We have a chance to supply the glove for a home therapy kit. The customer is a big maker of rehab equipment. People who can't open and close a hand after a stroke wear the glove, and air works their fingers for them. The customer builds the pump unit, so that end is fixed: one push-in socket for a 6 mm stem, 17 mm deep with a release sleeve, giving +100 and -60 kPa in turn at about 5 l/min. Its relief valve opens at 120 kPa, and there is no electrical connection. They want 20,000 gloves a year and reopen the price every year, so start at €30 ex works with room to come down.

First size is a right hand 80 mm wide, wrist 160 to 180 mm round. Fingers go from straight to a loose fist in 5 s: 70° at the knuckle, 90° at the second joint, 60° at the end. The thumb needs 45° and 60°. Never pull a knuckle more than 25° past straight. The showpiece is holding a full water bottle, 0.5 kg and 53 mm across its flats, and feeling it in the palm. Therapists want to rest any digits where they are while the others work, set with the free hand. Anything you turn must survive a 0.5 N m twist. Keep it under 200 g on the hand and 250 g with the hose, and reach a pump 1 m away. Expect two half-hour sessions a day for a year. A carer must get it onto a curled hand, nothing scratchy may touch skin, and the air must come out even if the pump is dead.

We have moulding and toolmaking in house, a sewing room, a small machine shop and an assembly line. Extruders, rubber moulders, textile converters, sheet metal and electronics firms are all on call.

---

**What the air has to do**

Fourteen joints have to bend under pressure and straighten under vacuum, from one air line and with no power on the hand. The bottle sets the closing force. It weighs 4.9 N. If a knuckle closes with 0.15 N m and the fingertip sits about 75 mm from it in the grip, each finger presses with 2 N. Four fingers give 8 N, and thumb and palm return the same. Friction of 4.9 / 16 = 0.31 then holds the bottle. That is plausible on PET, but not generous.

A bladder in the palm would close the hand, but it would fill the space where the bottle goes and hide it from the skin. Air cylinders pulling cords would leave the palm free, but need guides at every joint and a second set of cords to open. I put a bellows on the back of each joint. Pressure lengthens it more than the cloth beneath stretches, so the joint curls. Vacuum shortens it and the joint opens. The wearer's own joints are the hinges.

**Fourteen bellows**

One long bellows per digit would lift away from a bent finger, so I cut it into sections of 39.5 to 44 mm, with a rigid collar on the cloth between joints. The little finger is 17 mm wide, which limits the crests to 16 mm. With roots of 10.9 mm the mean diameter is 13.45 mm, an area of 142 mm². At 100 kPa that pushes with 14 N.

The air way stands 13 mm above the collar's foot. With the cloth and half a finger, the lever is about 22 mm on the little finger, so the ideal torque there is about 0.31 N m if the collars keep their places on the finger. If the cloth has to hold them together, only the 14 mm above it count, which leaves 0.2 N m. The pleats' spring and their sideways bowing take a large share. I rate the knuckles at 0.15 N m and the other joints at 0.13, as estimates to be tested, once the cloth's stretch is measured.

The material is TPE of 80 Shore A, with flanks from 0.6 mm, crests of 0.8 mm and folds of 0.5 mm inside radius to spread the strain over a year of strokes. Blow moulding would thin the wall at the crests, where I want it thicker than at the roots. Injection moulding on a core sets each wall. The part then has to come off the core: its 9.7 mm roots must pass 14.4 mm crests, a stretch of 48%, with air blown in to help.

I mould each bellows already arched, near its shape in the grip, so that opening and closing strain it to either side of rest. That needs five moulds where a straight bellows needs one. Three shapes serve twelve of the fourteen places; the little finger's and the thumb's knuckles have their own. The price I pay in use is that a vented glove rests curled.

Vacuum could pull a knuckle backwards. Over the knuckles the roots are therefore rings 2.4 mm wide, which meet and stop the stroke. A finger's twelve-pleat section stacks at about 28 mm, from 44. I reckon the worst knuckle, the index, stops 19° past straight.

**Holding on to soft things**

Each bellows neck is stretched over a 10.2 mm spigot in its collar, and two beads on it are squeezed by a fifth in the 1 mm groove around. At 120 kPa the air thrusts with 142 × 0.12 = 17 N, and no more than that can push the neck off. That friction holds this for a year isn't shown; the neck's pull-off force must be tested on aged parts. With no glue, the neck can be turned until the bellows lies easy, and a worn one can be replaced.

That 17 N acts 13 mm above the cloth and tries to lift the collar's edge. Glue would be loaded in peel. I run the sole out as flanges with four holes in each and sew it down. On a tip cap, the worst case, the two rows are 14.1 mm apart, so the one on the lifting side takes about 16 N.

Collars and tip caps are injection-moulded ABS. Three moulds cover all nineteen. A tube barb inside a socket is an undercut that no plain core can form, so the barb is a separate nipple, glued in. The same nipple serves the manifold.

**One hose, any set of digits**

The pump has one socket, so one hose must feed five digits. Electric valves would need wiring that the customer doesn't offer, and the price rules them out anyway. A single selector tap would need 32 positions to give every combination. I use a small ABS manifold and five quarter-turn hand valves. The fin stands along the tube when open. A shut valve traps its air and the digit rests where it is. The joints of one digit share a line, so they can't be driven separately.

Each valve is a PP body, an acetal knob that snaps in, and a nitrile liner with narrow lips round the ports and grease between them. A journal on the knob takes side pushes off the lips. A 0.5 N m twist puts 50 N on each of two stop lugs, about 15 MPa at the contact, where PP yields near 30.

The branch tubes are stock 8 × 4 mm silicone, pushed onto 5 mm barbs without clamps. The hose gets tugged, so its barbs have three ridges of 5.4 mm. Its plug has a 22 mm stem, which leaves 5 mm outside the socket to reach the release sleeve.

**The cloth**

The cloth is 2 mm neoprene, cut flat and sewn. It covers the back of the hand; fingertips slip into pockets and one strap crosses the open palm. The wrist opens along the little finger's edge, so a carer can lay the hand in. The black wrap is loop-faced, so strap and wrist tab hook anywhere on it. The tab's hooks start 54 mm from its sewn end, and plain neoprene spans the opening.

Each joint has its own piece, with the cross seams between these pieces under the collars, whose tacks hold both sides. Fewer, larger cuts would save sewing, and that is the first thing to try at a price round.

**Building it**

Sew the wrap and the backs of the digits, then the collars, pockets and strap. Squeeze each bellows short and push it home between its collars. Add the tubes and valves, then the welded manifold, the thumb's loop and the hose. Tubes, valves and bellows all pull off again for service.

**Check against the brief**

- Pump connection: 6 mm stem for the 17 mm socket. Its draft takes it from 5.9 to 6.1 mm over that depth, so the fit is to be tested.
- 120 kPa: the manifold lid sees 53 N, or 0.5 N per mm of weld. Low, but the weld and all seals are to be tested.
- Stroke in 5 s: the system holds about 120 ml in a fist. Filling it from empty to 100 kPa takes 0.24 l of free air, 2.9 s at 5 l/min. To be tested, since pump flow drops with pressure.
- Loose fist: to be tested. Closing torque falls as joints bend, and the little finger's second joint may have little left at 90°; that has to be worked out before its mould is cut.
- Past straight: 19° against 25° by my estimate; to be tested.
- Bottle: to be tested, as above; if it slips, the pockets need a grippier face.
- Feel: met; the palm is bare except under the strap and at its heel. The fingertip pads are covered.
- Opening: to be tested; I expect roughly 0.1 N m. It won't straighten a strongly spastic finger. How stiff a hand it must open is a question to the customer, still unanswered.
- Vacuum: in a fist the pleats may buckle only just beyond 60 kPa. This is the thinnest margin here, and to be tested. If they buckle, the flanks must grow beyond 0.6 mm.
- Resting digits: any combination can be set. How long a shut valve holds its air, and how easily one hand turns a knob that hangs on soft tubes, are to be tested.
- Twist of 0.5 N m: missed. The stops take it by calculation, but the valve hangs on soft tubes, which give way long before that. Before release each valve body must get a firm hold on the wrap that takes the twist, and the whole valve is then to be tested. The bodies float about 4 to 14 mm above the cloth, each at its own slant, so no single foot fits all five. Still to be worked out are places for the valves that let one common foot be sewn down, the tubes' runs to them, and the strength of the seam. The model still lacks this hold.
- Mass: 170 g on the hand, estimated. The hose is 38 mm² × 1.2 m of silicone, about 52 g. Together 222 g, inside both limits by estimate; the valves' hold has yet to be added.
- Reach: met, 1.2 m of hose. It may pull off its barbs at about 10 N, as there is no clamp. The customer must say what tug it has to stand; above 10 N it needs one.
- Hand: drawn for a right hand 80 mm wide; the fit is to be tried on wearers.
- Wrist of 160 to 180 mm: met; the tab is laid out for 150 to 185 mm. No hooks meet skin.
- Getting it on: to be tested. Because it rests curled, it goes on after an opening stroke with the valves shut.
- Dead pump: met; pulling the plug vents every open digit. A shut one keeps its air until its knob is turned.
- A year's use: to be tested, folds first.
- €30 at 20,000 a year: not costed. Parts, moulds and sewing minutes must be priced before we quote. Hand valves, shared moulds, stock tube and clamp-free joints serve it.

design.py (build123d, millimetres) builds the pieces and their assembly, and ends with product, the parts list, where each made piece names the folder of its shop programs. Its other words: bodies: what moves as one, the first standing still; joins: how the copies of a body hold; joints: a tree, each at 0 in the pose drawn; loose: taken away before the rest moves; stops: copies that meet at the end of a range; cables: drawn only; order: each copy with the way it comes from, and how far; show: about six seconds of the product at work; stands: false if it is held, hung or bolted down; mounted: what a wall, door or bench holds; tube: a soft hose that may be pinched shut; prop: only held or worked on; slings: cloth or cord fast to two bodies; yearly: how many are made in a year; spec: the ratings, loads, sizes and flows of such a product; drives: what moves each axis; tools: tool points with their payload. Part 1 of 2:

FILE: design.py
"""Pneumatic hand rehabilitation glove, right hand, for a hand 80 mm wide, closed round a bottle."""
import math
from functools import cache, partial

from build123d import *


# The hand's frame: x runs from the wrist to the fingers, y toward the thumb, z out of the back of the hand.
HAND_AT, HAND_RISE, HAND_SWING = (-4, 0.5, 160), 26, 6
HAND = Pos(HAND_AT) * Rot(Y=-HAND_RISE) * Rot(X=90) * Rot(Y=-HAND_SWING)
FINGERS = ("Index", "Middle", "Ring", "Little")
DIGITS = ("Thumb", *FINGERS)

# Cloth: knit-faced neoprene, butt-sewn. It covers the back of the hand; the palm is open, and each fingertip slips into a pocket.
CLOTH = 2
FORM_FROM, FORM_STEP, FORM_FULL = -120, 20, 2.5
# One row every FORM_STEP: y of the little finger's and of the thumb's edge, z of these edges, z of the back, z of the palm.
# The little finger's edge flares at the knuckles to take that finger's panel inside it
FORM_ROWS = [
    (-22, 29, 37, 37, 57, 17),
    (-22, 29, 37, 37, 57, 17),
    (-24, 31, 37, 37, 57, 17),
    (-27.5, 34, 38.5, 36.5, 57, 18),
    (-31, 38, 41.5, 37.5, 57, 22),
    (-36.5, 42, 46, 40, 58.5, 24),
    (-44.5, 44.5, 43, 44.5, 59.5, 24),
    (-50, 44.5, 40, 44.5, 59.5, 24),
]
# Width and depth of the form's digits under their collars; the thumb's first is its ball
DIGIT_SIZES = {"Thumb": [(28, 26), (23, 20), (23, 17.5)], **dict.fromkeys(FINGERS[:2], [(20, 19), (19, 17), (18, 16)]),
               "Ring": [(19, 18), (18, 17), (18, 16)], "Little": [(17, 17), (17, 15), (17, 15)]}
BALL_ROOT = [(-24, 16, 14), (-14, 25, 22)]  # where the ball runs out in the hand: from the base collar, width, depth
BACK_FULL, PAD_FULL, SEAT_L = 3.5, 2.2, 6  # a digit's back is flat, and straight under a sole; its pad is round
BEND_FULL = 0.4  # how far a bend keeps to the bones on each side of it
WEB_R = 6  # the blend between thumb and hand
TIP_LENGTH = 14  # from the tip cap's middle to the end of the form
CUFF_X, SEAM_X = -96, 2
LAP = 6  # the blue back is sewn under the black wrap
FINGER_SPLAY = -12  # the fingers' seams run at this angle to the hand
PANEL_EDGES = (60, 24, 0, -24.5, -60)
PANEL_SEAMS = [((0, 0.7), (0, 0.65)), ((0, 0.6), (0, 0.6)), ((0, 0.6), (0.5, 1))]  # the share of each neighbour's length, from wrap to collar, that their seam runs along
# Where each panel leaves the wrap's lining: x, and the angles of the hand form that its own form spans
PANEL_ROOTS = {"Index": (-1, -50, 85), "Middle": (-1, 40, 115), "Ring": (-1, 75, 155), "Little": (-10, 100, 220)}
CROSS_SEAM, THUMB_SEAM_Z = 2, 9  # a finger's seam past the middle of its second collar, and the thumb's between black and blue
POCKET_SEAMS, POCKET_DEPTH = {"Thumb": -2, "Index": 34, "Middle": 33, "Ring": 34, "Little": 37}, 17  # x of each pocket's seam, and its mouth from there
THUMB_ROOT_CUT, THUMB_TIP_CUT = (-57, 30, 15), (-19, 43.5, 63)  # x, y and yaw of the frames in which the thumb's cloth is trimmed
SIDE_SEAM_Z, PALM_X, PALM_Y = 34, -60, -19.5  # the edges of the palm side
OPENING_W, OPENING_TILT = 7, 25  # the wrist opens at the little finger's edge to let the hand in, and the tab shuts it
BINDING, BINDING_W = 1, 8
HOOK, PATCH_R = 1, 2  # hook tape
THREAD_D, STITCH, ZIGZAG_W = 0.5, 1.6, 2.2

# Straps. A course runs from the sewn end along y, by straights (length, 0) and bends (inside radius, angle).
# The strap is sewn inside the little finger's edge, crosses the palm and the thumb's web, and hooks on the back
STRAP_AT = (-18, -34.4, 48, -6, -8, -78)  # x, y, z, yaw, pitch, roll
STRAP_COURSE = [(3, 0), (15, 72), (56, 0), (13, 124), (3, 0), (8, 32), (3, 0), (35, 25), (10, 0)]
STRAP_OUTLINE = [(-8, 0, 2), (10, 0, 2), (24, 112, 6), (-23, 141, 9), (-33, 124, 9), (-2, 106, 12)]  # x, run, corner radius
STRAP_PATCH = ((-12, 118.5), -30, (25, 12))  # middle along the lining, angle, size
# The wrist tab shuts wrists of 150 to 185 mm girth. Its plain length covers the opening on the widest, so that the hooks always land on the wrap
TAB_AT = (-77, -26.6, 43.3, -2, 5, -97)
TAB_COURSE = [(3, 0), (23, 86), (3, 0), (48, 29), (3, 0), (20, 99), (3, 0)]
TAB_L = 100  # with a free end to peel it by
TAB_OUTLINE = [(-10, 0, 2), (10, 0, 2), (10, TAB_L, 8), (-10, TAB_L, 8)]
TAB_PATCH = ((0, 70), 0, (16, 32))

# Bellows: TPE of 80 Shore A. Round folds spread the strain, and the pleats stay round under the pump's vacuum even when a fist stretches them.
CREST_D, ROOT_D, PLEAT_WALL, CREST_WALL = 16, 10.9, 0.6, 0.8  # the roots stretch by less than half as they pass the core's crests
ROOT_BORE = ROOT_D - 2 * PLEAT_WALL
FOLD_R, FOLD_ANGLE, CREST_SIZE = 0.5, 72, (2, 0.85)  # inside a fold, half the angle of its arc, and the width and height of a crest's ridge
STOP_RING, STOPPED = (2.4, 0.4), ("Knuckle", "Bowed", "Thumb knuckle")  # over a knuckle the roots are rings of this section, which stack and end the opening stroke
# A neck is stretched over its collar's spigot, and its two beads are squeezed by a fifth in the seat round it. It takes no glue, and can be turned
NECK_WALL, NECK_L, NECK_LAND, BEAD_W, BEAD_H, BEADS_AT = 0.85, 5.6, 0.6, 1, 0.4, (4.5, 2)
NECK_D = ROOT_BORE + 2 * NECK_WALL
# Pleats, pleated length under air, and the turn of each equal part of that length.
ARCHES = {
    "Knuckle": (12, 44, (5, 13, 13, 8)),
    "Middle": (11, 41.5, (-17, 22, 22, 23, -3)),
    "End": (11, 41, (-3, 23, 22, 22, -8)),
    "Bowed": (10, 39.5, (-25, 25, 26, 25, -10)),
    "Thumb knuckle": (11, 43.5, (-13, 18, 18, 17, 16, -18)),
}
# Chains: the base collar's place (x, y, z, yaw, pitch, roll); then each bellows with the side to which the air bows it, and the next collar's roll on that
CHAINS = {
    "Thumb": ((-49.5, 51, 47.1, 32, 23, -56), [("Thumb knuckle", 48, -28), ("End", 5, -2)]),
    "Index": ((-18.5, 25.5, 70.3, 22, -1, -14), [("Knuckle", -51, 64), ("Middle", 11, -11), ("End", 4, -7)]),
    "Middle": ((-8.5, 2, 73.9, 6.5, -2, -4), [("Knuckle", -18, 32), ("Middle", -13, 12), ("End", -2, 9)]),
    "Ring": ((-16.5, -16.7, 73.7, -8.5, -2, 4), [("Knuckle", 3, 2), ("Middle", -23, 20), ("End", 4, 1)]),
    "Little": ((-32.5, -35.2, 66.3, -19, -6, 33), [("Bowed", -1, -8), ("Middle", -42, 24), ("End", 5, 1)]),
}

# Collars and tip caps
COLLAR_D, COLLAR_L, CAP_L, AIR_WAY_H = 14.5, 14, 9, 13
SIDE_DRAFT, END_DRAFT, DRAFT = 3, 2, 1
SINK = 0.5  # the cloth is drawn up flat to the sole; it is shown curved, with the sole bedded in
SOLE_T, CORING_SIZE = 1.5, (12, 4.2)  # the foot is cored from the end, so that the sole stays whole
SPIGOT_D, SPIGOT_BORE, GROOVE_W, GROOVE_L, CAP_END_T = 10.2, 7.8, 1, 6, 1.2  # a neck lies in the groove between spigot and seat
CAP_BOSS_D, CAP_BOSS_H, CAP_DIMPLE_D, CAP_DIMPLE_H = 9, 1.5, 5, 0.8
# Each sole runs on as a flange at both ends, with two bar tacks through each, so that thread takes the edge that push or pull would lift
FLANGE_L, CAP_HEEL, TACK_HOLE_D, TACK_PITCH, TACK_EDGE, TACK_HOLES = 3.5, 5, 1.3, 3.4, 1.7, 4
SOLES = {"Base collar": (COLLAR_L, FLANGE_L), "Collar": (COLLAR_L, FLANGE_L), "Tip cap": (CAP_L, CAP_HEEL)}  # the body's length, and its rear flange
LEAD_IN = 0.3

# Tubes: stock silicone tube 8 x 4
TUBE_D, TUBE_BORE, TUBE_SWELL = 8, 4, 0.4  # bought straight by the metre, and drawn as it lies
BARB_L, BARB_STEM_D, BARB_D, BARB_TIP_D, AIR_D = 5.5, 4.6, 5, 4, 2.5  # for the tube's 4 mm bore
SOCKET_D, SOCKET_L, SOCKET_BORE, PIN_TAPER = 9, 7, 4, 0.011  # room for the tube as it swells over a barb; core pins narrow by 0.6 degrees a side
NIPPLE_T, NIPPLE_PLAY = 1.2, 0.1  # a barb can't be moulded in a socket, so it is a piece of its own, glued in by its flange
GATE_FLAT_Y = -3.9  # a flat on the flange's rim keeps the gate's stub clear of the socket
HOSE_L, HOSE_SAG, FOREARM_RUN = 1200, 7, 85  # the whole hose; it leaves along the forearm
HOSE_BARB_L, HOSE_BARB_OVER = 2 * BARB_L, 0.4  # the hose is tugged, so the barbs at its ends have three ridges and are so much thicker
COIL_AT, COIL_R, COIL_PITCH, COIL_TURNS = (-225, -38), 45, 8.3, 3.5  # its spare length lies coiled on the table
LOOP_THROUGH = [(-105, 5, 90), (-110, 22, 83), (-97, 34, 71)]

VALVES = {
    "Thumb": (-70.8, 41.9, 57.3, 18, 24, -44),
    "Index": (-55, 15, 79.8, 18, 22, 21),
    "Middle": (-53.4, -0.3, 78.4, 9, 15, 20),
    "Ring": (-52.7, -15.3, 75.5, 4, 10, 23),
    "Little": (-57.7, -30.5, 70.4, -5, 17, 15),
}
# The knob stands open with its fin along the tube, and shuts a quarter turn further on.
BARREL_D, BARREL_TOP, BARREL_BOTTOM, BELLY_D = 12.5, 6.5, -9.5, 14.4
PORT_D, FLANGE_D, FLANGE_T, PORT_X = 7.5, 9.5, 1.2, 9.5
PLUG_D, TAIL_D, PLUG_PLAY, PLUG_AIR_D, PLUG_MOUTH_D = 6, 4.7, 0.3, 2.4, 3  # the cross hole's mouths are flared, so that they spare the rubber
# The liner is nitrile of 50 Shore A. Only a frame of narrow lips round each port touches the plug, and the room between them holds the grease
SEAT_D, LINER_D, LINER_BORE, LINER_L, LINER_PORT_D = 8.4, 8.7, 7, 6, 2.8
LIP_D, LIP_R, LIP_Z = 5.6, 0.55, 2.3  # over the lips, their radius, and the place of the two that run round
JOURNAL_D, JOURNAL_Z = 8.25, 3.6  # runs in the seat and takes a side push on the fin off the lips; its shoulder keeps the squeezed liner down
KEY_W, KEY_R, KEY_PLAY = 1.8, 4.9, 0.3  # two ribs keep the liner's ports in line
CORING_D, CORING_Z = 2, 5.5  # cores out the plug's neck, above the liner
STEP_Z, STEP_L = -3.4, 0.8  # the cone that opens the liner
CATCH_Z, CATCH, RECESS_D = -8, 0.45, 8
LEG_ROOT, LEG_T, LEG_W = -4.3, 0.9, 2.6
LUG_W, LUG_H, LUG_R, KNOB_TURN = 2.4, 2, 6, 90
KNOB_D, DISC_T, KNOB_GAP = 15.5, 1.8, 0.2
FIN_REAR_H, FIN_FRONT_H, FIN_ROOT, FIN_TOP, FIN_TOP_L, FIN_CORNER = 7.5, 10.5, 2.8, 1.4, 14, 1.8
RIB_PITCH, RIB_W, RIB_H = 4.2, 3, 0.6

# Manifold
MANIFOLD_AT = (-83, -10, 83.5, 2, 13, 17)  # its tubes carry it
MANIFOLD_L, MANIFOLD_W, MANIFOLD_T, MANIFOLD_EDGE, MANIFOLD_RIM = 56, 20, 13, 1.5, 0.6
WALL, OUTLET_PITCH, INLET_PITCH = 1.6, 13.5, 24
LID_DEPTH, LID_STEP, LID_PLAY, CORING_W = 4, 1, 0.2, 1.8
DIRECTOR_W, DIRECTOR_H, DIRECTOR_ANGLE = 0.6, 0.4, 60  # the energy director round the lid's seat, which melts into an air-tight seam

# Hose plug, for a 6 mm push-in socket up to 17 deep on the pump unit, with room to press the socket's release sleeve
STEM_D, STEM_L, STEM_BORE, GRIP_D, GRIP_L, GRIP_RING = 6, 22, 3, 10, 6, 2

# The bottle that the hand holds, empty and without its thread
BOTTLE_Z, BOTTLE_TURN = HAND_AT[2] - 73, 11
BOTTLE_W, BOTTLE_CORNER, BOTTLE_H, BOTTLE_WALL, BOTTLE_PANEL = 53, 14, 187, 0.5, 31
BOTTLE_HEEL, BOTTLE_SHOULDER, BOTTLE_NECK_D, BOTTLE_FLANGE_Z, BOTTLE_TOP = 6, 3, 25, 199, 215.5
BOTTLE_CAP_D, BOTTLE_CAP_H, BOTTLE_BAND_H = 30, 17, 4.5

# The wearer's bones: the knuckle's place (x, y, z, yaw, pitch, roll), the lengths from joint to joint, and each joint's bend round the bottle
BONES = {
    "Thumb": ((-32, 44, 19, 60, 38, -23), (34,), (33, 48)),
    "Index": ((13, 30, 45.5, -7, -4, 0), (43, 27), (20, 49, 50)),
    "Middle": ((14, 9, 50, -11, 0, 0), (46, 28), (31, 51, 53)),
    "Ring": ((9, -12, 49, -14, 0, 0), (43, 27), (36, 49, 50)),
    "Little": ((-2.5, -28, 46.5, -21, 0, 0), (36, 24), (32, 41, 47)),
}
# Joints: full flexion, from the straight finger
FLEXION = {"knuckle": 70, "second joint": 90, "end joint": 60}
THUMB_FLEXION = {"knuckle": 45, "end joint": 60}
BACK_BEND = {"Thumb": 8, "Index": 19, "Middle": 10, "Ring": 5, "Little": 5}  # how far past straight each knuckle's stop rings stack
STROKE_S = 5
KNUCKLE_NM, JOINT_NM = 0.15, 0.13  # closing round the bottle at WORKING_BAR, less what the pleats and their bowing take
WORKING_BAR, HIGHEST_BAR = 1, 1.2

FAR = 200
ON_FLOOR = (Align.CENTER, Align.CENTER, Align.MIN)


# ---------------------------------------------------------------- places

def placed(x, y, z, yaw, pitch, roll):
    return Pos(x, y, z) * Rot(Z=yaw) * Rot(Y=pitch) * Rot(X=roll)


def point(place, x=0, y=0, z=0):
    return (place * Pos(x, y, z)).position


def way(place, x=0, y=0, z=0):
    return (point(place, x, y, z) - place.position).normalized()


@cache
def folds(kind):
    """The frame of each root and crest of a bellows, x along the air way."""
    pleats, length, turns = ARCHES[kind]
    count = 2 * pleats

    def heading(k):
        return sum(turn * min(max(k * len(turns) / count - i, 0), 1) for i, turn in enumerate(turns))

    frames = [Location()]
    for k in range(count):
        half = Rot(Y=(heading(k + 1) - heading(k)) / 2)
        frames.append(frames[-1] * half * Pos(length / count) * half)
    return frames


@cache
def chain(digit):
    """The places of a digit's collars and of its bellows."""
    base, sections = CHAINS[digit]
    collars, bellows = [placed(*base)], []
    for k, (kind, roll, twist) in enumerate(sections, 1):
        bellows.append(collars[-1] * Pos(COLLAR_L / 2) * Rot(X=roll))
        collars.append(bellows[-1] * folds(kind)[-1] * Rot(X=twist) * Pos((CAP_L if k == len(sections) else COLLAR_L) / 2))
    return collars, bellows


@cache
def bones(digit):
    """The frame of each bone at the joint where it starts: x along it, y the joint's axis."""
    knuckle, lengths, bends = BONES[digit]
    frames = [placed(*knuckle)]
    for length, bend in zip((0, *lengths), bends):
        frames.append(frames[-1] * Pos(length) * Rot(Y=bend))
    return frames[1:]


def room(x=(-FAR, FAR), y=(-FAR, FAR), z=(-FAR, FAR)):
    return Solid.make_box(x[1] - x[0], y[1] - y[0], z[1] - z[0], Plane((x[0], y[0], z[0])))


# ---------------------------------------------------------------- the hand form

def form_point(x, angle):
    """A point of the form's skin; the angle runs from the thumb's edge over the back."""
    k = min(max(int((x - FORM_FROM) // FORM_STEP), 0), len(FORM_ROWS) - 2)
    t = (x - FORM_FROM) / FORM_STEP - k
    rows = [FORM_ROWS[min(max(k + i, 0), len(FORM_ROWS) - 1)] for i in (-1, 0, 1, 2)]
    y0, y1, z0, z1, back, palm = (b + t / 2 * (c - a + t * (2 * a - 5 * b + 4 * c - d + t * (3 * (b - c) + d - a))) for a, b, c, d in zip(*rows))
    c, s, mid = math.cos(math.radians(angle)), math.sin(math.radians(angle)), (z0 + z1) / 2
    full = (abs(c) ** FORM_FULL + abs(s) ** FORM_FULL) ** (-1 / FORM_FULL)
    return Vector(x, (y0 + y1 + c * full * (y1 - y0)) / 2, mid + c * full * (z1 - z0) / 2 + s * full * (back - mid if s > 0 else mid - palm))


def skin_point(x, angle, skin):
    """The point that lies a thickness outside the form, at the same x."""
    normal = (form_point(x, angle + 1) - form_point(x, angle - 1)).cross(form_point(x + 1, angle) - form_point(x - 1, angle)).normalized()
    across = Vector(0, normal.Y, normal.Z)
    return form_point(x, angle) + across * (skin / across.length**2)


def ring(points):
    return Wire([Edge.make_spline(points, periodic=True, parameters=list(range(len(points) + 1)))])


@cache
def hand_form(skin=0):
    """Wrist and hand, from behind the cuff to the knuckles."""
    return Solid.make_loft([ring([skin_point(x, a, skin) for a in range(-90, 270, 10)]) for x in range(FORM_FROM, FORM_STEP + 1, 10)])


# A station of a digit is a plane across it, with x to the side and y out of its back, and its width and depth there.

@cache
def seat(digit, k, along=0):
    """The station under a collar, lined up with the bone there; k counts back from the tip cap, which is -1."""
    (width, depth), collar = DIGIT_SIZES[digit][k], chain(digit)[0][k]
    side = way(collar, z=1).cross(way([collar, *bones(digit)][k], x=1)).normalized()
    ahead = side.cross(way(collar, z=1))
    return Plane(point(collar, z=SINK - AIR_WAY_H - CLOTH - depth / 2) + ahead * along, x_dir=side, z_dir=ahead), width, depth


def between(digit, k, share):
    """The station on the bend that leads to collar k."""
    (a, *from_size), (b, *to_size) = seat(digit, k - 1, SEAT_L / 2), seat(digit, k, -SEAT_L / 2)
    handle, eased = (b.origin - a.origin).length * BEND_FULL, share**2 * (3 - 2 * share)
    bend = Edge.make_bezier(a.origin, a.origin + a.z_dir * handle, b.origin - b.z_dir * handle, b.origin)
    ahead, side = bend % share, a.x_dir + (b.x_dir - a.x_dir) * eased
    return Plane(bend @ share, x_dir=side - ahead * side.dot(ahead), z_dir=ahead), *(u + (v - u) * eased for u, v in zip(from_size, to_size))


def stations(digit):
    """From the digit's root to the middle of its tip cap."""
    first = -len(DIGIT_SIZES[digit])
    found = [(seat(digit, first, along)[0], *size) for along, *size in BALL_ROOT] if digit == "Thumb" else [seat(digit, first, -1.5 * SEAT_L)]
    for k in range(first, 0):
        found += [between(digit, k, share / 4) for share in (1, 2, 3) if k > first] + [seat(digit, k, along) for along in (-SEAT_L / 2, SEAT_L / 2 if k < -1 else 0)]
    return found


def digit_point(station, angle, skin, dome=0):
    """A point that lies a thickness outside a station; the angle runs from the side over the back, and dome on round the tip."""
    plane, width, depth = station
    c, s, t = math.cos(math.radians(angle)), math.sin(math.radians(angle)), math.radians(dome)
    n = BACK_FULL if s > 0 else PAD_FULL
    normal = Vector(c * abs(c) ** (n - 2) / width, s * abs(s) ** (n - 2) / depth).normalized()
    outline = Vector(c * width, s * depth) / 2 / (abs(c) ** n + abs(s) ** n) ** (1 / n) + normal * skin
    return plane.from_local_coords(outline * math.cos(t) + Vector(0, 0, (TIP_LENGTH + skin) * math.sin(t)))


@cache
def digit_form(digit, skin=0):
    """A finger, or the thumb with its ball, with a rounded tip."""
    sections = [(station, 0) for station in stations(digit)] + [(seat(digit, -1), dome) for dome in (16, 32, 48, 62, 74, 84)]
    return Solid.make_loft([ring([digit_point(station, a, skin, dome) for a in range(-90, 270, 15)]) for station, dome in sections])


@cache
def wrap_form(skin=0):
    """Hand and thumb, joined by the web."""
    hand, thumb = hand_form(skin), digit_form("Thumb", skin)
    with BuildPart(mode=Mode.PRIVATE) as form:
        add([hand, thumb])
        fillet(form.edges().filter_by(lambda e: all(s.shell().distance_to(e @ 0.3) < 0.01 for s in (hand, thumb))), WEB_R - skin)
    return form.solid()


def panel_point(finger, across, along):
    """A point of the form over a knuckle, which leaves the lap at its full width and rounds into the finger."""
    (x, first, last), end = PANEL_ROOTS[finger], digit_point(seat(finger, -3), 300 * across - 60, 0)
    behind, start = (skin_point(x - back, first + (last - first) * across, -CLOTH) for back in (1, 0))
    third = (end - start).length / 3
    handles = start + (start - behind).normalized() * third, end - seat(finger, -3)[0].z_dir * third
    return start * (1 - along) ** 3 + (handles[0] * (1 - along) + handles[1] * along) * 3 * along * (1 - along) + end * along**3


def panel_skin(finger, u, v, skin, step=0.01):
    """The point that lies a thickness outside the form over a knuckle."""
    normal = (panel_point(finger, u + step, v) - panel_point(finger, u - step, v)).cross(panel_point(finger, u, v + step) - panel_point(finger, u, v - step))
    return panel_point(finger, u, v) + normal.normalized() * skin


@cache
def knuckle_form(finger, skin=0):
    """The form under a panel. Its sides and its underside lie beyond the panel's edges."""
    (x, first, last), shares = PANEL_ROOTS[finger], [k / 24 for k in range(25)]
    rows = [[skin_point(x - LAP * back / 2, first + (last - first) * u, skin - CLOTH) for u in shares] for back in range(6, -1, -1)]
    rows += [[panel_skin(finger, u, k / 8, skin) for u in shares] for k in range(1, 8)]
    rows += [[digit_point(seat(finger, -3, along), 300 * u - 60, skin) for u in shares] for along in range(0, 2 * SEAT_L + 1, 2)]
    plane, _, depth = seat(finger, -3, 2 * SEAT_L)
    rear, front = Vector(rows[0][0].X, (rows[0][0].Y + rows[0][-1].Y) / 2, SIDE_SEAM_Z - depth), plane.origin - plane.y_dir * depth
    keels = [rear + (front - rear) * k / (len(rows) - 1) for k in range(len(rows))]
    return Solid.make_loft([Wire([Edge.make_spline(row, parameters=shares), Edge.make_line(row[-1], keel), Edge.make_line(keel, row[0])]) for row, keel in zip(rows, keels)])


def cloth(form, bounds, frame=Location()):
    """The cloth that lies on a form, between its seams, in the frame in which it is trimmed."""
    with BuildPart() as part:
        add(frame.inverse() * form(CLOTH))
        add(bounds, mode=Mode.INTERSECT)
        add(frame.inverse() * form(0), mode=Mode.SUBTRACT)
    return part.part


@cache
def trim(digit):
    """The frame in which a digit's cloth is trimmed. A finger's x runs along its first bone from the seam under the first collar; z is 0 at the seam under the next."""
    if digit == "Thumb":
        return placed(*THUMB_TIP_CUT[:2], THUMB_SEAM_Z, THUMB_TIP_CUT[2], 0, 0)
    knuckle, _, bends = BONES[digit]
    turn = Rot(Z=FINGER_SPLAY) * Rot(Y=knuckle[4] + bends[0])
    return turn * Pos(point(turn.inverse(), *seat(digit, -3, SEAT_L / 2)[0].origin).X, 0, point(turn.inverse() * chain(digit)[0][-2], z=-AIR_WAY_H).Z - CROSS_SEAM)


THUMB_ROOT = placed(*THUMB_ROOT_CUT[:2], 0, THUMB_ROOT_CUT[2], 0, 0)


def opening(inset=0):
    """The gap at the little finger's edge of the wrist, square to the cloth."""
    return room(y=(-FAR, 0), z=(0, SIDE_SEAM_Z - inset)) & Pos(0, PALM_Y, SIDE_SEAM_Z - OPENING_W) * Rot(X=OPENING_TILT) * room(z=(inset, FAR))


def make_back_wrap():
    return cloth(wrap_form, room(x=(CUFF_X, SEAM_X), z=(SIDE_SEAM_Z, FAR)))


def make_palm_wrap():
    return cloth(wrap_form, room((CUFF_X, PALM_X), (PALM_Y, FAR), (-FAR, SIDE_SEAM_Z)))


def make_thumb_root():
    return cloth(wrap_form, room((0, FAR), (0, FAR), (THUMB_SEAM_Z, SIDE_SEAM_Z)), THUMB_ROOT)


def panel(finger):
    k, (x, first, last) = FINGERS.index(finger), PANEL_ROOTS[finger]
    rear = point(trim(finger).inverse(), *form_point(x - LAP / 2, (first + last) / 2)).X
    return cloth(partial(knuckle_form, finger), room((rear, 0), (PANEL_EDGES[k + 1], PANEL_EDGES[k]), (0, FAR)), trim(finger))


def sleeve(finger):
    return cloth(partial(digit_form, finger), room(x=(0, FAR), z=(0, FAR)), trim(finger))


def tip(digit):
    return cloth(partial(digit_form, digit), room(x=(POCKET_SEAMS[digit], FAR), z=(-FAR, 0)), trim(digit))


def pocket(digit):
    return cloth(partial(digit_form, digit), room(x=(POCKET_SEAMS[digit] - POCKET_DEPTH, POCKET_SEAMS[digit]), z=(-FAR, 0)), trim(digit))


def make_index_panel():
    return panel("Index")


def make_middle_panel():
    return panel("Middle")


def make_ring_panel():
    return panel("Ring")


def make_little_panel():
    return panel("Little")


def make_index_sleeve():
    return sleeve("Index")


def make_middle_sleeve():
    return sleeve("Middle")


def make_ring_sleeve():
    return sleeve("Ring")


def make_little_sleeve():
    return sleeve("Little")


def make_thumb_tip():
    return tip("Thumb")


def make_index_tip():
    return tip("Index")


def make_middle_tip():
    return tip("Middle")


def make_ring_tip():
    return tip("Ring")


def make_little_tip():
    return tip("Little")


def make_thumb_pocket():
    return pocket("Thumb")


def make_index_pocket():
    return pocket("Index")


def make_middle_pocket():
    return pocket("Middle")


def make_ring_pocket():
    return pocket("Ring")


def make_little_pocket():
    return pocket("Little")


def cuff_edge():
    """The wrap's edge, which the binding folds round."""
    return cloth(hand_form, room(x=(CUFF_X, CUFF_X + 2 * BINDING_W))) - opening()


def make_cuff_binding():
    edge = cuff_edge()
    with BuildPart() as part:
        add(hand_form(CLOTH + BINDING))
        add(room(x=(CUFF_X - BINDING, CUFF_X + BINDING_W)), mode=Mode.INTERSECT)
        add(hand_form(-BINDING), mode=Mode.SUBTRACT)
        add(edge, mode=Mode.SUBTRACT)
        add(opening(BINDING), mode=Mode.SUBTRACT)
    return part.part


# ---------------------------------------------------------------- straps

def lining(course):
    """The course of the hook tape on a strap's inner face."""
    return [(size - HOOK if angle else size, angle) for size, angle in course]


def run_of(leg, thick):
    """The length of a straight or bend in the flat strap."""
    size, angle = leg
    return math.radians(angle) * (size + thick / 2) if angle else size


def on_course(course, thick, x, run):
    """The frame at a run along a strap's inner face, z pointing in."""
    frame = Pos(x)
    for k, (size, angle) in enumerate(course, 1):
        full = run_of((size, angle), thick)
        step = run if k == len(course) else min(run, full)
        frame *= Pos(Z=size) * Rot(X=angle * step / full) * Pos(Z=-size) if angle else Pos(Y=step)
        run -= step
    return frame


def flat_strap(corners):
    with BuildSketch() as flat:
        with BuildLine():
            Polyline([c[:2] for c in corners], close=True)
        make_face()
        for x, run, radius in corners:
            fillet(flat.vertices().sort_by_distance((x, run, 0))[0], radius)
    return flat.face()


def flat_patch(patch):
    middle, angle, size = patch
    with BuildSketch() as flat:
        with Locations(middle):
            RectangleRounded(*size, PATCH_R, rotation=angle)
    return flat.face()


def wrapped(course, thick, flat):
    """A flat cut, laid along a course."""
    box, rim = flat.bounding_box(), flat.outer_wire()
    outline = [on_course(course, thick, p.X, p.Y) for p in (rim @ (k / 320) for k in range(320))]
    walls = [Edge.make_spline([point(f, z=z) for f in outline], periodic=True, parameters=list(range(321))) for z in (0.5, -thick - 0.5)]
    side = [on_course(course, thick, 0, box.min.Y - 2 + (box.size.Y + 4) * k / 80) for k in range(81)]
    with BuildPart() as part:
        with BuildSketch(Plane.YZ.offset(box.min.X - 2)):
            with BuildLine():
                faces = [Spline([tuple(point(f, z=z))[1:] for f in side]) for z in (0, -thick)]
                for end in (0, 1):
                    Line(faces[0] @ end, faces[1] @ end)
            make_face()
        blank = extrude(amount=box.size.X + 4, dir=(1, 0, 0), mode=Mode.PRIVATE)
        cut = split(blank, Face.make_surface_from_curves(*walls), Keep.BOTH, mode=Mode.PRIVATE)
        add(cut.solids().sort_by(lambda s: s.bounding_box().size.X)[0])
    return part.part


def make_strap():
    return wrapped(STRAP_COURSE, CLOTH, flat_strap(STRAP_OUTLINE))


def make_strap_hook_patch():
    return wrapped(lining(STRAP_COURSE), HOOK, flat_patch(STRAP_PATCH))


def make_wrist_tab():
    return wrapped(TAB_COURSE, CLOTH, flat_strap(TAB_OUTLINE))


def make_tab_hook_patch():
    return wrapped(lining(TAB_COURSE), HOOK, flat_patch(TAB_PATCH))


# ---------------------------------------------------------------- bellows and collars

def line(a, b):
    return Edge.make_line((a[0], 0, a[1]), (b[0], 0, b[1]))


def ridge(x, radius, width, height):
    """An arc whose top lies at a radius from the air way; with a negative height it is a trough."""
    return Edge.make_three_point_arc((x - width / 2, 0, radius - height), (x, 0, radius), (x + width / 2, 0, radius - height))


def fold_size(radius):
    return 2 * radius * math.sin(math.radians(FOLD_ANGLE)), radius * (1 - math.cos(math.radians(FOLD_ANGLE)))


def trough(d, size):
    return ridge(0, d / 2, size[0], -size[1])


def pleated(kind, neck, root, crest):
    """A body of folds, each turned about its own axis, and the flanks between them. The neck is a run of edges from its mouth, root and crest are one edge each."""
    frames = folds(kind)
    turns = [(frames[0], neck), *[(f, [crest if k % 2 else root]) for k, f in enumerate(frames[1:-1], 1)], (frames[-1], [e.mirror(Plane.YZ).reversed() for e in neck[::-1]])]

    def rim(frame, p):
        return Edge.make_circle(p.Z, Plane(point(frame, x=p.X), x_dir=way(frame, z=1), z_dir=way(frame, x=1)))

    faces = [f * Face.revolve(edge, 360, Axis.X) for f, edges in turns for edge in edges]
    faces += [Face.make_surface_from_curves(rim(f, a[-1] @ 1), rim(g, b[0] @ 0)) for (f, a), (g, b) in zip(turns, turns[1:])]
    faces += [Face(Wire([rim(turns[-end][0], turns[-end][1][-end] @ end)])) for end in (0, 1)]
    return Solid(Shell(faces))


def bellows_skin(kind):
    r, (width, height) = NECK_D / 2, CREST_SIZE
    ends = [-NECK_L, *[sense * BEAD_W / 2 - x for x in BEADS_AT for sense in (-1, 1)], 0]
    neck = [ridge((a + b) / 2, r + BEAD_H, BEAD_W, BEAD_H) if k % 2 else line((a, r), (b, r)) for k, (a, b) in enumerate(zip(ends, ends[1:]))]
    crest = Edge.make_bezier(*[(side * width / 2, 0, CREST_D / 2 + (-height if side else height)) for side in (-1, 0, 1)])
    return pleated(kind, neck, trough(ROOT_D, fold_size(FOLD_R)), crest)


def bellows_room(kind, past=1):
    """The air inside."""
    root = trough(ROOT_BORE, STOP_RING if kind in STOPPED else fold_size(FOLD_R + PLEAT_WALL))
    return pleated(kind, [line((-NECK_L - past, ROOT_BORE / 2), (NECK_LAND, ROOT_BORE / 2))], root, ridge(0, CREST_D / 2 - CREST_WALL, *fold_size(FOLD_R)))


def bellows(kind):
    with BuildPart() as part:
        add(bellows_skin(kind))
        add(bellows_room(kind), mode=Mode.SUBTRACT)
    return part.part


def make_knuckle_bellows():
    return bellows("Knuckle")


def make_middle_bellows():
    return bellows("Middle")


def make_end_bellows():
    return bellows("End")


def make_bowed_bellows():
    return bellows("Bowed")


def make_thumb_knuckle_bellows():
    return bellows("Thumb knuckle")


def turned(outline):
    """A solid of revolution about x, from its (x, radius) outline."""
    with BuildPart(mode=Mode.PRIVATE) as part:
        with BuildSketch():
            Polygon(outline, align=None)
        revolve(axis=Axis.X)
    return part.part


def barb(root, sense, length=BARB_L, over=0):
    """The outline of a barb for 4 mm bore, from its root to its tip."""
    pitch = BARB_L / 2
    ridges = [corner for k in range(1, round(length / pitch)) for corner in ((k * pitch - 0.3, BARB_STEM_D + over), (k * pitch, BARB_D + over))]
    return [(root + sense * x, d / 2) for x, d in ((0, BARB_STEM_D + over), *ridges, (length, BARB_TIP_D))]


def air_pin(mouth, end, past=0):
    """An air way that narrows from its mouth."""
    out = mouth + math.copysign(past, mouth - end)
    return turned([(out, 0), (out, AIR_D / 2 + PIN_TAPER * past), (end, AIR_D / 2 - PIN_TAPER * abs(mouth - end)), (end, 0)])


def tube_socket(mouth, sense, wall, past=1):
    """A nipple's seat, with a lead-in, a shoulder to stop on, and a bore through the wall behind it."""
    r, bore = SOCKET_D / 2, SOCKET_BORE / 2
    outline = [(SOCKET_L + wall, 0), (SOCKET_L + wall, bore - PIN_TAPER * wall), (SOCKET_L, bore), (SOCKET_L, r), (LEAD_IN, r + PIN_TAPER * SOCKET_L), (0, r + LEAD_IN), (-past, r + LEAD_IN), (-past, 0)]
    return turned([(mouth - sense * depth, radius) for depth, radius in outline])


def neck_socket(mouth, sense, reach, past=1):
    """The groove for a neck, with a lead-in on both sides, and the spigot's bore, which reaches so far from the mouth."""
    inner, outer, bore, taper = SPIGOT_D / 2, SPIGOT_D / 2 + GROOVE_W, SPIGOT_BORE / 2, PIN_TAPER * GROOVE_L / 2
    outline = [(reach, 0), (reach, bore - PIN_TAPER * reach), (LEAD_IN, bore), (LEAD_IN, inner - taper - LEAD_IN), (3 * LEAD_IN, inner - taper), (GROOVE_L, inner + taper),
               (GROOVE_L, outer - taper), (LEAD_IN, outer + taper), (0, outer + LEAD_IN), (-past, outer + LEAD_IN), (-past, 0)]
    return turned([(mouth - sense * depth, radius) for depth, radius in outline])


def foot_coring(length, sense, past=1):
    """The hollow in a foot, open at the end that lies under a bellows."""
    with BuildPart(mode=Mode.PRIVATE) as core:
        with BuildSketch(Plane.YZ.offset(sense * length / 2)) as mouth:
            with Locations((0, SOLE_T - AIR_WAY_H)):
                RectangleRounded(*CORING_SIZE, 0.6, align=(Align.CENTER, Align.MIN))
        extrude(mouth.sketch, sense * past)
        extrude(mouth.sketch, -sense * (length - SOLE_T), taper=DRAFT / 2)
    return core.part


def tack_holes(name):
    """The row of holes in each flange of a sole."""
    length, heel = SOLES[name]
    return [[(x, (k - (TACK_HOLES - 1) / 2) * TACK_PITCH) for k in range(TACK_HOLES)] for x in (TACK_EDGE - length / 2 - heel, length / 2 + FLANGE_L - TACK_EDGE)]


def arch(name):
    """The body of a collar: a round back on a flared foot, whose sole runs on as a flange at each end."""
    length, heel = SOLES[name]
    r, side, end = COLLAR_D / 2, math.radians(SIDE_DRAFT), math.tan(math.radians(END_DRAFT))
    shoulder = Vector(r * math.cos(side), r * math.sin(side))
    foot = shoulder.X + (AIR_WAY_H + shoulder.Y) * math.tan(side)
    with BuildPart(mode=Mode.PRIVATE) as part:
        with BuildSketch(Plane.YZ):
            with BuildLine():
                Polyline(shoulder, (foot, -AIR_WAY_H), (-foot, -AIR_WAY_H), (-shoulder.X, shoulder.Y))
                ThreePointArc((-shoulder.X, shoulder.Y), (0, r), shoulder)
            make_face()
        extrude(amount=length, both=True)
        with BuildSketch(Plane.XZ):
            Polygon([(sense * (length / 2 - z * end), z) for sense, z in ((-1, -AIR_WAY_H - 1), (1, -AIR_WAY_H - 1), (1, r + 1), (-1, r + 1))], align=None)
        extrude(amount=COLLAR_D, both=True, mode=Mode.INTERSECT)
        fillet(part.edges().filter_by(lambda e: e.center().Z > 0.1 - AIR_WAY_H and e.bounding_box().size.X < 1), 0.5)
        with BuildSketch(Plane.XY.offset(-AIR_WAY_H)):
            with Locations(((FLANGE_L - heel) / 2, 0)):
                RectangleRounded(length + heel + FLANGE_L, COLLAR_D, 1)
        extrude(amount=SOLE_T, taper=SIDE_DRAFT)
        with Locations(*[(x, y, -AIR_WAY_H) for row in tack_holes(name) for x, y in row]):
            Cylinder(TACK_HOLE_D / 2, SOLE_T, align=ON_FLOOR, mode=Mode.SUBTRACT)
    return part.part


def cored(body, cores):
    with BuildPart() as part:
        add(body)
        for core in cores:
            add(core, mode=Mode.SUBTRACT)
    return part.part


NIPPLE_SEAT = SOCKET_L - COLLAR_L / 2


def base_collar_cores(past=1):
    return tube_socket(-COLLAR_L / 2, -1, SOLE_T, past), neck_socket(COLLAR_L / 2, 1, COLLAR_L - SOCKET_L - SOLE_T, past), foot_coring(COLLAR_L, 1, past)


def collar_cores(past=1):
    return *[neck_socket(sense * COLLAR_L / 2, sense, COLLAR_L / 2, past) for sense in (-1, 1)], foot_coring(COLLAR_L, 1, past)


def tip_cap_cores(past=1):
    return neck_socket(-CAP_L / 2, -1, CAP_L - CAP_END_T, past), foot_coring(CAP_L, -1, past)


def make_base_collar():
    return cored(arch("Base collar"), base_collar_cores())


def make_collar():
    return cored(arch("Collar"), collar_cores())


def make_tip_cap():
    top, r, dimple = CAP_L / 2 + CAP_BOSS_H, CAP_BOSS_D / 2, CAP_DIMPLE_D / 2
    boss = turned([(0, 0), (0, r), (top - 0.5, r), (top, r - 0.5), (top, dimple), (top - CAP_DIMPLE_H, dimple - 0.5), (top - CAP_DIMPLE_H, 0)])
    return cored(arch("Tip cap") + boss, tip_cap_cores())


def make_tube_nipple():
    r = (SOCKET_D - NIPPLE_PLAY) / 2
    return cored(turned([(0, 0), (0, r - 0.2), (0.2, r), (NIPPLE_T, r), *barb(NIPPLE_T, 1), (NIPPLE_T + BARB_L, 0)]), [air_pin(0, NIPPLE_T + BARB_L), room(y=(-FAR, GATE_FLAT_Y))])


# ---------------------------------------------------------------- valves

def seat_outline(top):
    """The bore from the catch upward: the tail's guide, the plug's guide, and the liner's seat."""
    tail, plug, floor = (TAIL_D + PLUG_PLAY) / 2, (PLUG_D + PLUG_PLAY) / 2, -LINER_L / 2
    return [(tail, CATCH_Z), (tail + 0.04, STEP_Z - STEP_L - KNOB_GAP), (plug, STEP_Z - KNOB_GAP), (plug, floor), *[(SEAT_D / 2 + z * PIN_TAPER, z) for z in (floor, top)]]


def make_valve_body():
    r, draft = BARREL_D / 2, math.tan(math.radians(DRAFT))
    half = [(0, PORT_D / 2), (PORT_X - FLANGE_T, PORT_D / 2), (PORT_X - FLANGE_T + 0.1, FLANGE_D / 2), (PORT_X - 0.1, FLANGE_D / 2), *barb(PORT_X, 1)]
    with BuildPart() as part:
        with BuildSketch(Plane.XZ) as barrel:
            Polygon((0, BARREL_BOTTOM), (r + BARREL_BOTTOM * draft, BARREL_BOTTOM), (r, 0), (r - BARREL_TOP * draft, BARREL_TOP), (0, BARREL_TOP), align=None)
            fillet(barrel.vertices().group_by(Axis.Y)[0].sort_by(Axis.X)[-1], 1.5)
        revolve(axis=Axis.Z)
        with BuildSketch(Plane.XZ):
            Circle(BELLY_D / 2)
            Rectangle(BELLY_D, 2 * (BARREL_TOP - LUG_H), align=(Align.MIN, Align.CENTER), mode=Mode.INTERSECT)
        revolve(axis=Axis.Z)
        add(turned([(-PORT_X - BARB_L, 0), *[(-x, y) for x, y in half[:0:-1]], *half[1:], (PORT_X + BARB_L, 0)]))
        with BuildSketch(Plane.XZ):  # the seat, and the shoulder that the plug's legs catch under
            Polygon((0, BARREL_BOTTOM), (RECESS_D / 2, BARREL_BOTTOM), (RECESS_D / 2 - 0.1, CATCH_Z), *seat_outline(BARREL_TOP - 0.5),
                    (SEAT_D / 2 + LEAD_IN, BARREL_TOP), (0, BARREL_TOP), align=None)
        revolve(axis=Axis.Z, mode=Mode.SUBTRACT)
        with BuildSketch(Plane.XY.offset(-LINER_L / 2)):
            Rectangle(KEY_W + KEY_PLAY, 2 * KEY_R + KEY_PLAY)
        extrude(amount=BARREL_TOP + LINER_L / 2, taper=-DRAFT * 0.6, mode=Mode.SUBTRACT)
        with BuildSketch(Plane.XY.offset(BARREL_TOP)):  # the two lugs' quarter turn
            with PolarLocations(0, 2):
                with Locations((LUG_W / 2, -LUG_W / 2)):
                    Rectangle(BARREL_D, BARREL_D, align=(Align.MAX, Align.MIN))
        extrude(amount=-LUG_H, mode=Mode.SUBTRACT)
        for sense in (-1, 1):
            add(air_pin(sense * (PORT_X + BARB_L), 0), mode=Mode.SUBTRACT)
    return part.part


DISC_Z = BARREL_TOP + KNOB_GAP
PLUG_END = BARREL_BOTTOM


def plug_air_pin(sense, past=1):
    """One half of the plug's cross hole, with its flared mouth."""
    r, flare = PLUG_D / 2, PLUG_MOUTH_D - PLUG_AIR_D
    return turned([(sense * x, d / 2) for x, d in ((0, 0), (0, PLUG_AIR_D), (r - 1.5 * flare, PLUG_AIR_D), (r, PLUG_MOUTH_D), (r + past, PLUG_MOUTH_D), (r + past, 0))])


def make_knob():
    top, hook = DISC_Z + DISC_T, CATCH_Z - KNOB_GAP
    r, barb_r = TAIL_D / 2, (TAIL_D + PLUG_PLAY) / 2 + CATCH
    with BuildPart() as part:
        with BuildSketch(Plane.XZ):  # plug
            Polygon((0, PLUG_END), (r - 0.2, PLUG_END), (barb_r, hook - 0.3), (barb_r, hook), (r, hook), (r, STEP_Z - STEP_L), (PLUG_D / 2, STEP_Z),
                    (PLUG_D / 2, JOURNAL_Z), (JOURNAL_D / 2 - LEAD_IN, JOURNAL_Z), (JOURNAL_D / 2, JOURNAL_Z + LEAD_IN), (JOURNAL_D / 2, top - 0.5), (0, top - 0.5), align=None)
        revolve(axis=Axis.Z)
        with BuildSketch(Plane.XY.offset(LEG_ROOT)):  # two snap legs
            Rectangle(2 * PLUG_D, 2 * PLUG_D)
            with GridLocations(2 * (r - LEG_T + 1), 0, 2, 1):
                Rectangle(2, LEG_W, mode=Mode.SUBTRACT)
        extrude(amount=BARREL_BOTTOM, mode=Mode.SUBTRACT)
        for sense in (-1, 1):
            add(plug_air_pin(sense), mode=Mode.SUBTRACT)
        with BuildSketch(Plane.XZ) as disc:
            Polygon((0, DISC_Z), (BARREL_D / 2, DISC_Z), (KNOB_D / 2, DISC_Z + 0.1), (KNOB_D / 2, top - 0.3), (0, top), align=None)
            fillet(disc.vertices().group_by(Axis.X)[-1], 0.5)
        revolve(axis=Axis.Z)
        with BuildPart() as fin:  # it rises toward the finger that it feeds
            foot = KNOB_D / 2 - 0.3
            with BuildSketch(Plane.XZ) as side:
                Polygon((-foot, DISC_Z + 0.6), (foot, DISC_Z + 0.6), (FIN_TOP_L / 2, top + FIN_FRONT_H), (-FIN_TOP_L / 2, top + FIN_REAR_H), align=None)
                fillet(side.vertices().sort_by(Axis.Y)[-2:], FIN_CORNER)
            extrude(amount=FIN_ROOT, both=True)
            with BuildSketch(Plane.YZ):
                Polygon((-FIN_ROOT / 2, DISC_Z), (FIN_ROOT / 2, DISC_Z), (FIN_TOP / 2, top + FIN_FRONT_H), (-FIN_TOP / 2, top + FIN_FRONT_H), align=None)
            extrude(amount=KNOB_D, both=True, mode=Mode.INTERSECT)
            fillet(fin.edges().filter_by(lambda e: e.center().Z > top and abs(e.center().Y) > 0.1), 0.55)
        for x in (-RIB_PITCH, 0, RIB_PITCH):
            height = (FIN_REAR_H + FIN_FRONT_H) / 2 + x * (FIN_FRONT_H - FIN_REAR_H) / FIN_TOP_L
            for z, width, thick in ((top - 0.5, RIB_W, FIN_ROOT + 2 * RIB_H), (top + height - 1.2, RIB_W / 2, FIN_TOP + RIB_H)):
                with BuildSketch(Plane.XY.offset(z)):
                    with Locations((x, 0)):
                        Ellipse(width / 2, thick / 2)
            loft()
        with BuildSketch(Plane.XY.offset(DISC_Z - LUG_H)):  # stop lugs
            Rectangle(LUG_W, 2 * LUG_R)
        extrude(amount=LUG_H + 0.5)
        with Locations((0, 0, CORING_Z)):
            Cylinder(CORING_D / 2, 2 * PLUG_D, rotation=(0, 90, 0), mode=Mode.SUBTRACT)
    return part.part


def liner_room(past=1):
    """The liner's bore, less its lips: one round each end, and four between these that part the ports."""
    lip = LIP_D / 2 + LIP_R
    with BuildPart(mode=Mode.PRIVATE) as part:
        Cylinder(LINER_BORE / 2, LINER_L + 2 * past)
        with PolarLocations(lip + 0.01, 4, start_angle=45):
            Cylinder(LIP_R - 0.01, 2 * LIP_Z, mode=Mode.SUBTRACT)
        with Locations((0, 0, -LIP_Z), (0, 0, LIP_Z)):
            Torus(lip, LIP_R, mode=Mode.SUBTRACT)
    return part.part


def make_valve_liner():
    with BuildPart() as part:
        with BuildSketch():
            Circle(LINER_D / 2)
            Rectangle(KEY_W, 2 * KEY_R)
        extrude(amount=LINER_L / 2, both=True)
        add(liner_room(), mode=Mode.SUBTRACT)
        Cylinder(LINER_PORT_D / 2, 2 * SEAT_D, rotation=(0, 90, 0), mode=Mode.SUBTRACT)
    return part.part


# ---------------------------------------------------------------- manifold and tubes

MANIFOLD = placed(*MANIFOLD_AT)
OUTLETS = [(1.5 - k) * OUTLET_PITCH for k in range(len(FINGERS))]
OUTLET_FLOOR = MANIFOLD_W / 2 - SOCKET_L

LID_X = LID_DEPTH - MANIFOLD_W / 2  # the lid's outer face
LID_BARBS = [(-INLET_PITCH / 2, HOSE_BARB_L, HOSE_BARB_OVER), (INLET_PITCH / 2, BARB_L, 0)]  # for the hose and for the thumb's loop
CHAMBER_END = OUTLET_FLOOR - WALL


def oval(x, inset):
    """The manifold's section at x, drawn in from its widest outline."""
    with BuildSketch(Plane.YZ.offset(x), mode=Mode.PRIVATE) as section:
        SlotOverall(MANIFOLD_L - 2 * inset, MANIFOLD_T - 2 * inset)
    return section.sketch


def make_manifold():
    back, seat = -MANIFOLD_W / 2, LID_X + WALL + DIRECTOR_H
    with BuildPart() as part:
        extrude(oval(back, 0), MANIFOLD_W, taper=DRAFT / 2)
        fillet(part.edges().group_by(Axis.X)[-1], MANIFOLD_EDGE)
        fillet(part.edges().group_by(Axis.X)[0], MANIFOLD_RIM)
        extrude(oval(back, WALL - LID_STEP / 2), seat - back, taper=DRAFT / 2, mode=Mode.SUBTRACT)  # the lid's seat
        extrude(oval(seat, WALL + LID_STEP / 2 - DIRECTOR_W), -DIRECTOR_H, taper=DIRECTOR_ANGLE / 2)  # energy director
        extrude(oval(seat, WALL + LID_STEP / 2), -DIRECTOR_H, taper=-DIRECTOR_ANGLE / 2, mode=Mode.SUBTRACT)
        extrude(oval(seat, WALL + LID_STEP / 2), CHAMBER_END - seat, taper=DRAFT / 2, mode=Mode.SUBTRACT)  # air chamber
        with BuildSketch(Plane.YZ.offset(CHAMBER_END)):  # coring between the sockets
            with GridLocations(OUTLET_PITCH, 0, len(OUTLETS) - 1, 1):
                RectangleRounded(CORING_W, MANIFOLD_T - 2 * (WALL + LID_STEP), 0.6)
        extrude(amount=SOCKET_L, taper=DRAFT, mode=Mode.SUBTRACT)
        with Locations(*[(0, y) for y in OUTLETS]):
            add(tube_socket(MANIFOLD_W / 2, 1, WALL), mode=Mode.SUBTRACT)
    return part.part


def make_manifold_lid():
    with BuildPart() as part:
        extrude(oval(0, WALL - LID_STEP / 2 + LID_PLAY), WALL)
        for y, length, over in LID_BARBS:
            with Locations((0, y)):
                add(turned([(0, 0), *barb(0, -1, length, over), (-length, 0)]))
                add(air_pin(-length, WALL), mode=Mode.SUBTRACT)
    return part.part


def hose_plug_cores(past=1):
    middle, end = GRIP_L / 2, GRIP_L + STEM_L
    return (turned([(middle, 0), (middle, AIR_D / 2 - 0.1), (-HOSE_BARB_L, AIR_D / 2), (-HOSE_BARB_L - past, AIR_D / 2), (-HOSE_BARB_L - past, 0)]),
            turned([(middle, 0), (middle, STEM_BORE / 2), (end, STEM_BORE / 2 + 0.2), (end + past, STEM_BORE / 2 + 0.2), (end + past, 0)]))


def make_hose_plug():
    end = GRIP_L + STEM_L
    ring = [(0, GRIP_D / 2 - 0.4), (0.4, GRIP_D / 2), (GRIP_RING - 0.4, GRIP_D / 2), (GRIP_RING + 0.2, TUBE_D / 2)]
    with BuildPart() as part:
        add(turned([(-HOSE_BARB_L, 0), *barb(0, -1, HOSE_BARB_L, HOSE_BARB_OVER)[::-1], *ring, *[(GRIP_L - x, r) for x, r in ring[::-1]],
                    (GRIP_L, STEM_D / 2 + 0.08), (end - 0.6, STEM_D / 2 - 0.05), (end, STEM_D / 2 - 0.5), (end, 0)]))
        for core in hose_plug_cores():
            add(core, mode=Mode.SUBTRACT)
    return part.part


def valve(digit):
    return placed(*VALVES[digit])


BACKWARD = Rot(Z=180)
ON_BARB = BARB_L - 1  # the length of tube that a barb swells
HOSE_START = MANIFOLD * Pos(LID_X, -INLET_PITCH / 2) * BACKWARD


@cache
def hose_course():
    """The hose's centre line between its barbs: along the forearm, down into the top of the coil, and out along the table for what is left of its length."""
    start, height = HAND * HOSE_START, COIL_TURNS * COIL_PITCH
    coil = Pos(*COIL_AT, GRIP_D / 2 + height) * Rot(Z=-90) * Rot(X=180) * Edge.make_helix(COIL_PITCH, height, COIL_R)
    lead = Edge.make_spline([point(start, x=ON_BARB), point(start * Rot(Z=HOSE_SAG / 2), x=FOREARM_RUN), coil @ 0], [way(start, x=1), coil % 0], scale=False)
    level = Vector((coil % 1).X, (coil % 1).Y).normalized()
    tail = Edge.make_spline([coil @ 1, coil @ 1 + level * (HOSE_L - 2 * ON_BARB - lead.length - coil.length)], [coil % 1, level], scale=False)
    return [lead, coil, tail]


HOSE_END = HAND.inverse() * Plane(hose_course()[-1] @ 1, x_dir=hose_course()[-1] % 1, z_dir=(0, 0, 1)).location * Pos(ON_BARB)
NIPPLES = {**{f"{d} tube": chain(d)[0][0] * Pos(NIPPLE_SEAT) * BACKWARD for d in DIGITS}, **{f"{f} feed tube": MANIFOLD * Pos(OUTLET_FLOOR, y) for f, y in zip(FINGERS, OUTLETS)}}
# Each tube: the roots of the barbs at its two ends, x along the tube from the first to the second, and points that it passes
TUBES = {
    "Supply hose": (HOSE_START, HOSE_END, ()),
    "Thumb loop": (MANIFOLD * Pos(LID_X, INLET_PITCH / 2) * BACKWARD, valve("Thumb") * Pos(-PORT_X), LOOP_THROUGH),
    **{f"{f} feed tube": (NIPPLES[f"{f} feed tube"] * Pos(NIPPLE_T), valve(f) * Pos(-PORT_X), ()) for f in FINGERS},
    **{f"{d} tube": (valve(d) * Pos(PORT_X), NIPPLES[f"{d} tube"] * Pos(NIPPLE_T) * BACKWARD, ()) for d in DIGITS},
}


def tube(name, course=None):
    """A cut length of tube as it lies, built from its first end."""
    start, end, through = TUBES[name]
    end, r = start.inverse() * end, TUBE_D / 2
    course = course or [Edge.make_spline([Vector(ON_BARB, 0, 0), *[point(start.inverse(), *p) for p in through], point(end, x=-ON_BARB)], [Vector(1, 0, 0), way(end, x=1)], scale=False)]
    with BuildPart() as part:
        with BuildSketch(Plane.YZ.offset(ON_BARB)):
            Circle(r)
            Circle(TUBE_BORE / 2, mode=Mode.SUBTRACT)
        sweep(path=Wire(course))
        for plane in (Plane.XY, Plane(end * BACKWARD)):
            with BuildSketch(plane):
                with BuildLine():
                    Polyline((0, r), (0, TUBE_BORE / 2), (ON_BARB, TUBE_BORE / 2), (ON_BARB, r))
                    ThreePointArc((ON_BARB, r), (ON_BARB / 2, r + TUBE_SWELL), (0, r))
                make_face()
            revolve(axis=Axis(plane.origin, plane.x_dir))
    return part.part


def make_supply_hose():
    return tube("Supply hose", [(HAND * HOSE_START).inverse() * edge for edge in hose_course()])


def make_thumb_loop():
    return tube("Thumb loop")


def make_index_feed_tube():
    return tube("Index feed tube")


def make_middle_feed_tube():
    return tube("Middle feed tube")


def make_ring_feed_tube():
    return tube("Ring feed tube")


def make_little_feed_tube():
    return tube("Little feed tube")


def make_thumb_tube():
    return tube("Thumb tube")


def make_index_tube():
    return tube("Index tube")


def make_middle_tube():
    return tube("Middle tube")


def make_ring_tube():
    return tube("Ring tube")


def make_little_tube():
    return tube("Little tube")


# ---------------------------------------------------------------- the bottle

def bottle_body(inset):
    w, neck = BOTTLE_W - 2 * inset, BOTTLE_NECK_D / 2 - 3 * inset
    with BuildPart(mode=Mode.PRIVATE) as part:
        with BuildSketch(Plane.XY.offset(inset)):
            RectangleRounded(w, w, BOTTLE_CORNER - inset)
        extrude(amount=BOTTLE_H - 2 * inset)
        fillet(part.edges().group_by(Axis.Z)[0], BOTTLE_HEEL - inset)
        fillet(part.edges().group_by(Axis.Z)[-1], BOTTLE_SHOULDER - inset)
        with BuildSketch():
            with PolarLocations(BOTTLE_W / 2 + 0.6, 4):  # a flute each side of every panel
                with GridLocations(0, BOTTLE_PANEL, 1, 2):
                    Circle(2 + inset)
        extrude(amount=BOTTLE_H, mode=Mode.SUBTRACT)
        with BuildSketch(Plane.XZ):
            Polygon((0, BOTTLE_H - 1), (w / 2 - 1.5, BOTTLE_H - 1 - inset), (neck + 2, BOTTLE_H + 2.5 - inset), (neck, BOTTLE_H + 4.5), (neck, BOTTLE_TOP + inset), (0, BOTTLE_TOP + inset), align=None)
        revolve(axis=Axis.Z)
        Cone(17 + inset, 11 + inset, 7 + inset, align=ON_FLOOR, mode=Mode.SUBTRACT)
    return part.part


def make_bottle():
    with BuildPart() as part:
        add(bottle_body(0))
        with Locations((0, 0, BOTTLE_FLANGE_Z)):
            Cylinder(BOTTLE_CAP_D / 2, 1, align=ON_FLOOR)
        add(bottle_body(BOTTLE_WALL), mode=Mode.SUBTRACT)
    return part.part


def make_bottle_cap():
    r, skirt = BOTTLE_CAP_D / 2, BOTTLE_CAP_H - BOTTLE_BAND_H
    with BuildPart() as part:
        with BuildSketch(Plane.XZ) as side:
            Polygon((BOTTLE_NECK_D / 2, 0), (r - 0.5, 0), (r - 0.7, BOTTLE_BAND_H - 0.5), (r - 1.4, BOTTLE_BAND_H - 0.5), (r - 1.4, BOTTLE_BAND_H), (r, BOTTLE_BAND_H), (r, BOTTLE_CAP_H),
                    (0, BOTTLE_CAP_H), (0, BOTTLE_TOP - BOTTLE_FLANGE_Z - 1), (BOTTLE_NECK_D / 2, BOTTLE_TOP - BOTTLE_FLANGE_Z - 1), align=None)
            fillet(side.vertices().group_by(Axis.Y)[-1].sort_by(Axis.X)[-1], 1.5)
        revolve(axis=Axis.Z)
        with BuildSketch(Plane.XY.offset(BOTTLE_BAND_H + 1)):
            with PolarLocations(r + 2.9, 40):
                Circle(3)
        extrude(amount=skirt, mode=Mode.SUBTRACT)
    return part.part


BOTTLE = Pos(0, 0, BOTTLE_Z) * Rot(Z=BOTTLE_TURN)


def bellows_places(kind):
    return [HAND * place for d in DIGITS for place, section in zip(chain(d)[1], CHAINS[d][1]) if section[0] == kind]


if __name__ == "__main__":
    base_collar, collar, tip_cap, tube_nipple = make_base_collar(), make_collar(), make_tip_cap(), make_tube_nipple()
    knuckle_bellows, middle_bellows, end_bellows = make_knuckle_bellows(), make_middle_bellows(), make_end_bellows()
    valve_body, valve_liner, knob = make_valve_body(), make_valve_liner(), make_knob()
    assembly = Compound(children=[
        HAND * make_back_wrap(),  # Back wrap-1
        HAND * make_palm_wrap(),  # Palm wrap-1
        HAND * make_cuff_binding(),  # Cuff binding-1
        HAND * THUMB_ROOT * make_thumb_root(),  # Thumb root-1
        HAND * trim("Thumb") * make_thumb_tip(),  # Thumb tip-1
        HAND * trim("Thumb") * make_thumb_pocket(),  # Thumb pocket-1
        HAND * trim("Index") * make_index_panel(),  # Index panel-1
        HAND * trim("Middle") * make_middle_panel(),  # Middle panel-1
        HAND * trim("Ring") * make_ring_panel(),  # Ring panel-1
        HAND * trim("Little") * make_little_panel(),  # Little panel-1
        HAND * trim("Index") * make_index_sleeve(),  # Index sleeve-1
        HAND * trim("Middle") * make_middle_sleeve(),  # Middle sleeve-1
        HAND * trim("Ring") * make_ring_sleeve(),  # Ring sleeve-1
        HAND * trim("Little") * make_little_sleeve(),  # Little sleeve-1
        HAND * trim("Index") * make_index_tip(),  # Index tip-1
        HAND * trim("Middle") * make_middle_tip(),  # Middle tip-1
        HAND * trim("Ring") * make_ring_tip(),  # Ring tip-1
        HAND * trim("Little") * make_little_tip(),  # Little tip-1
        HAND * trim("Index") * make_index_pocket(),  # Index pocket-1
        HAND * trim("Middle") * make_middle_pocket(),  # Middle pocket-1
        HAND * trim("Ring") * make_ring_pocket(),  # Ring pocket-1
        HAND * trim("Little") * make_little_pocket(),  # Little pocket-1
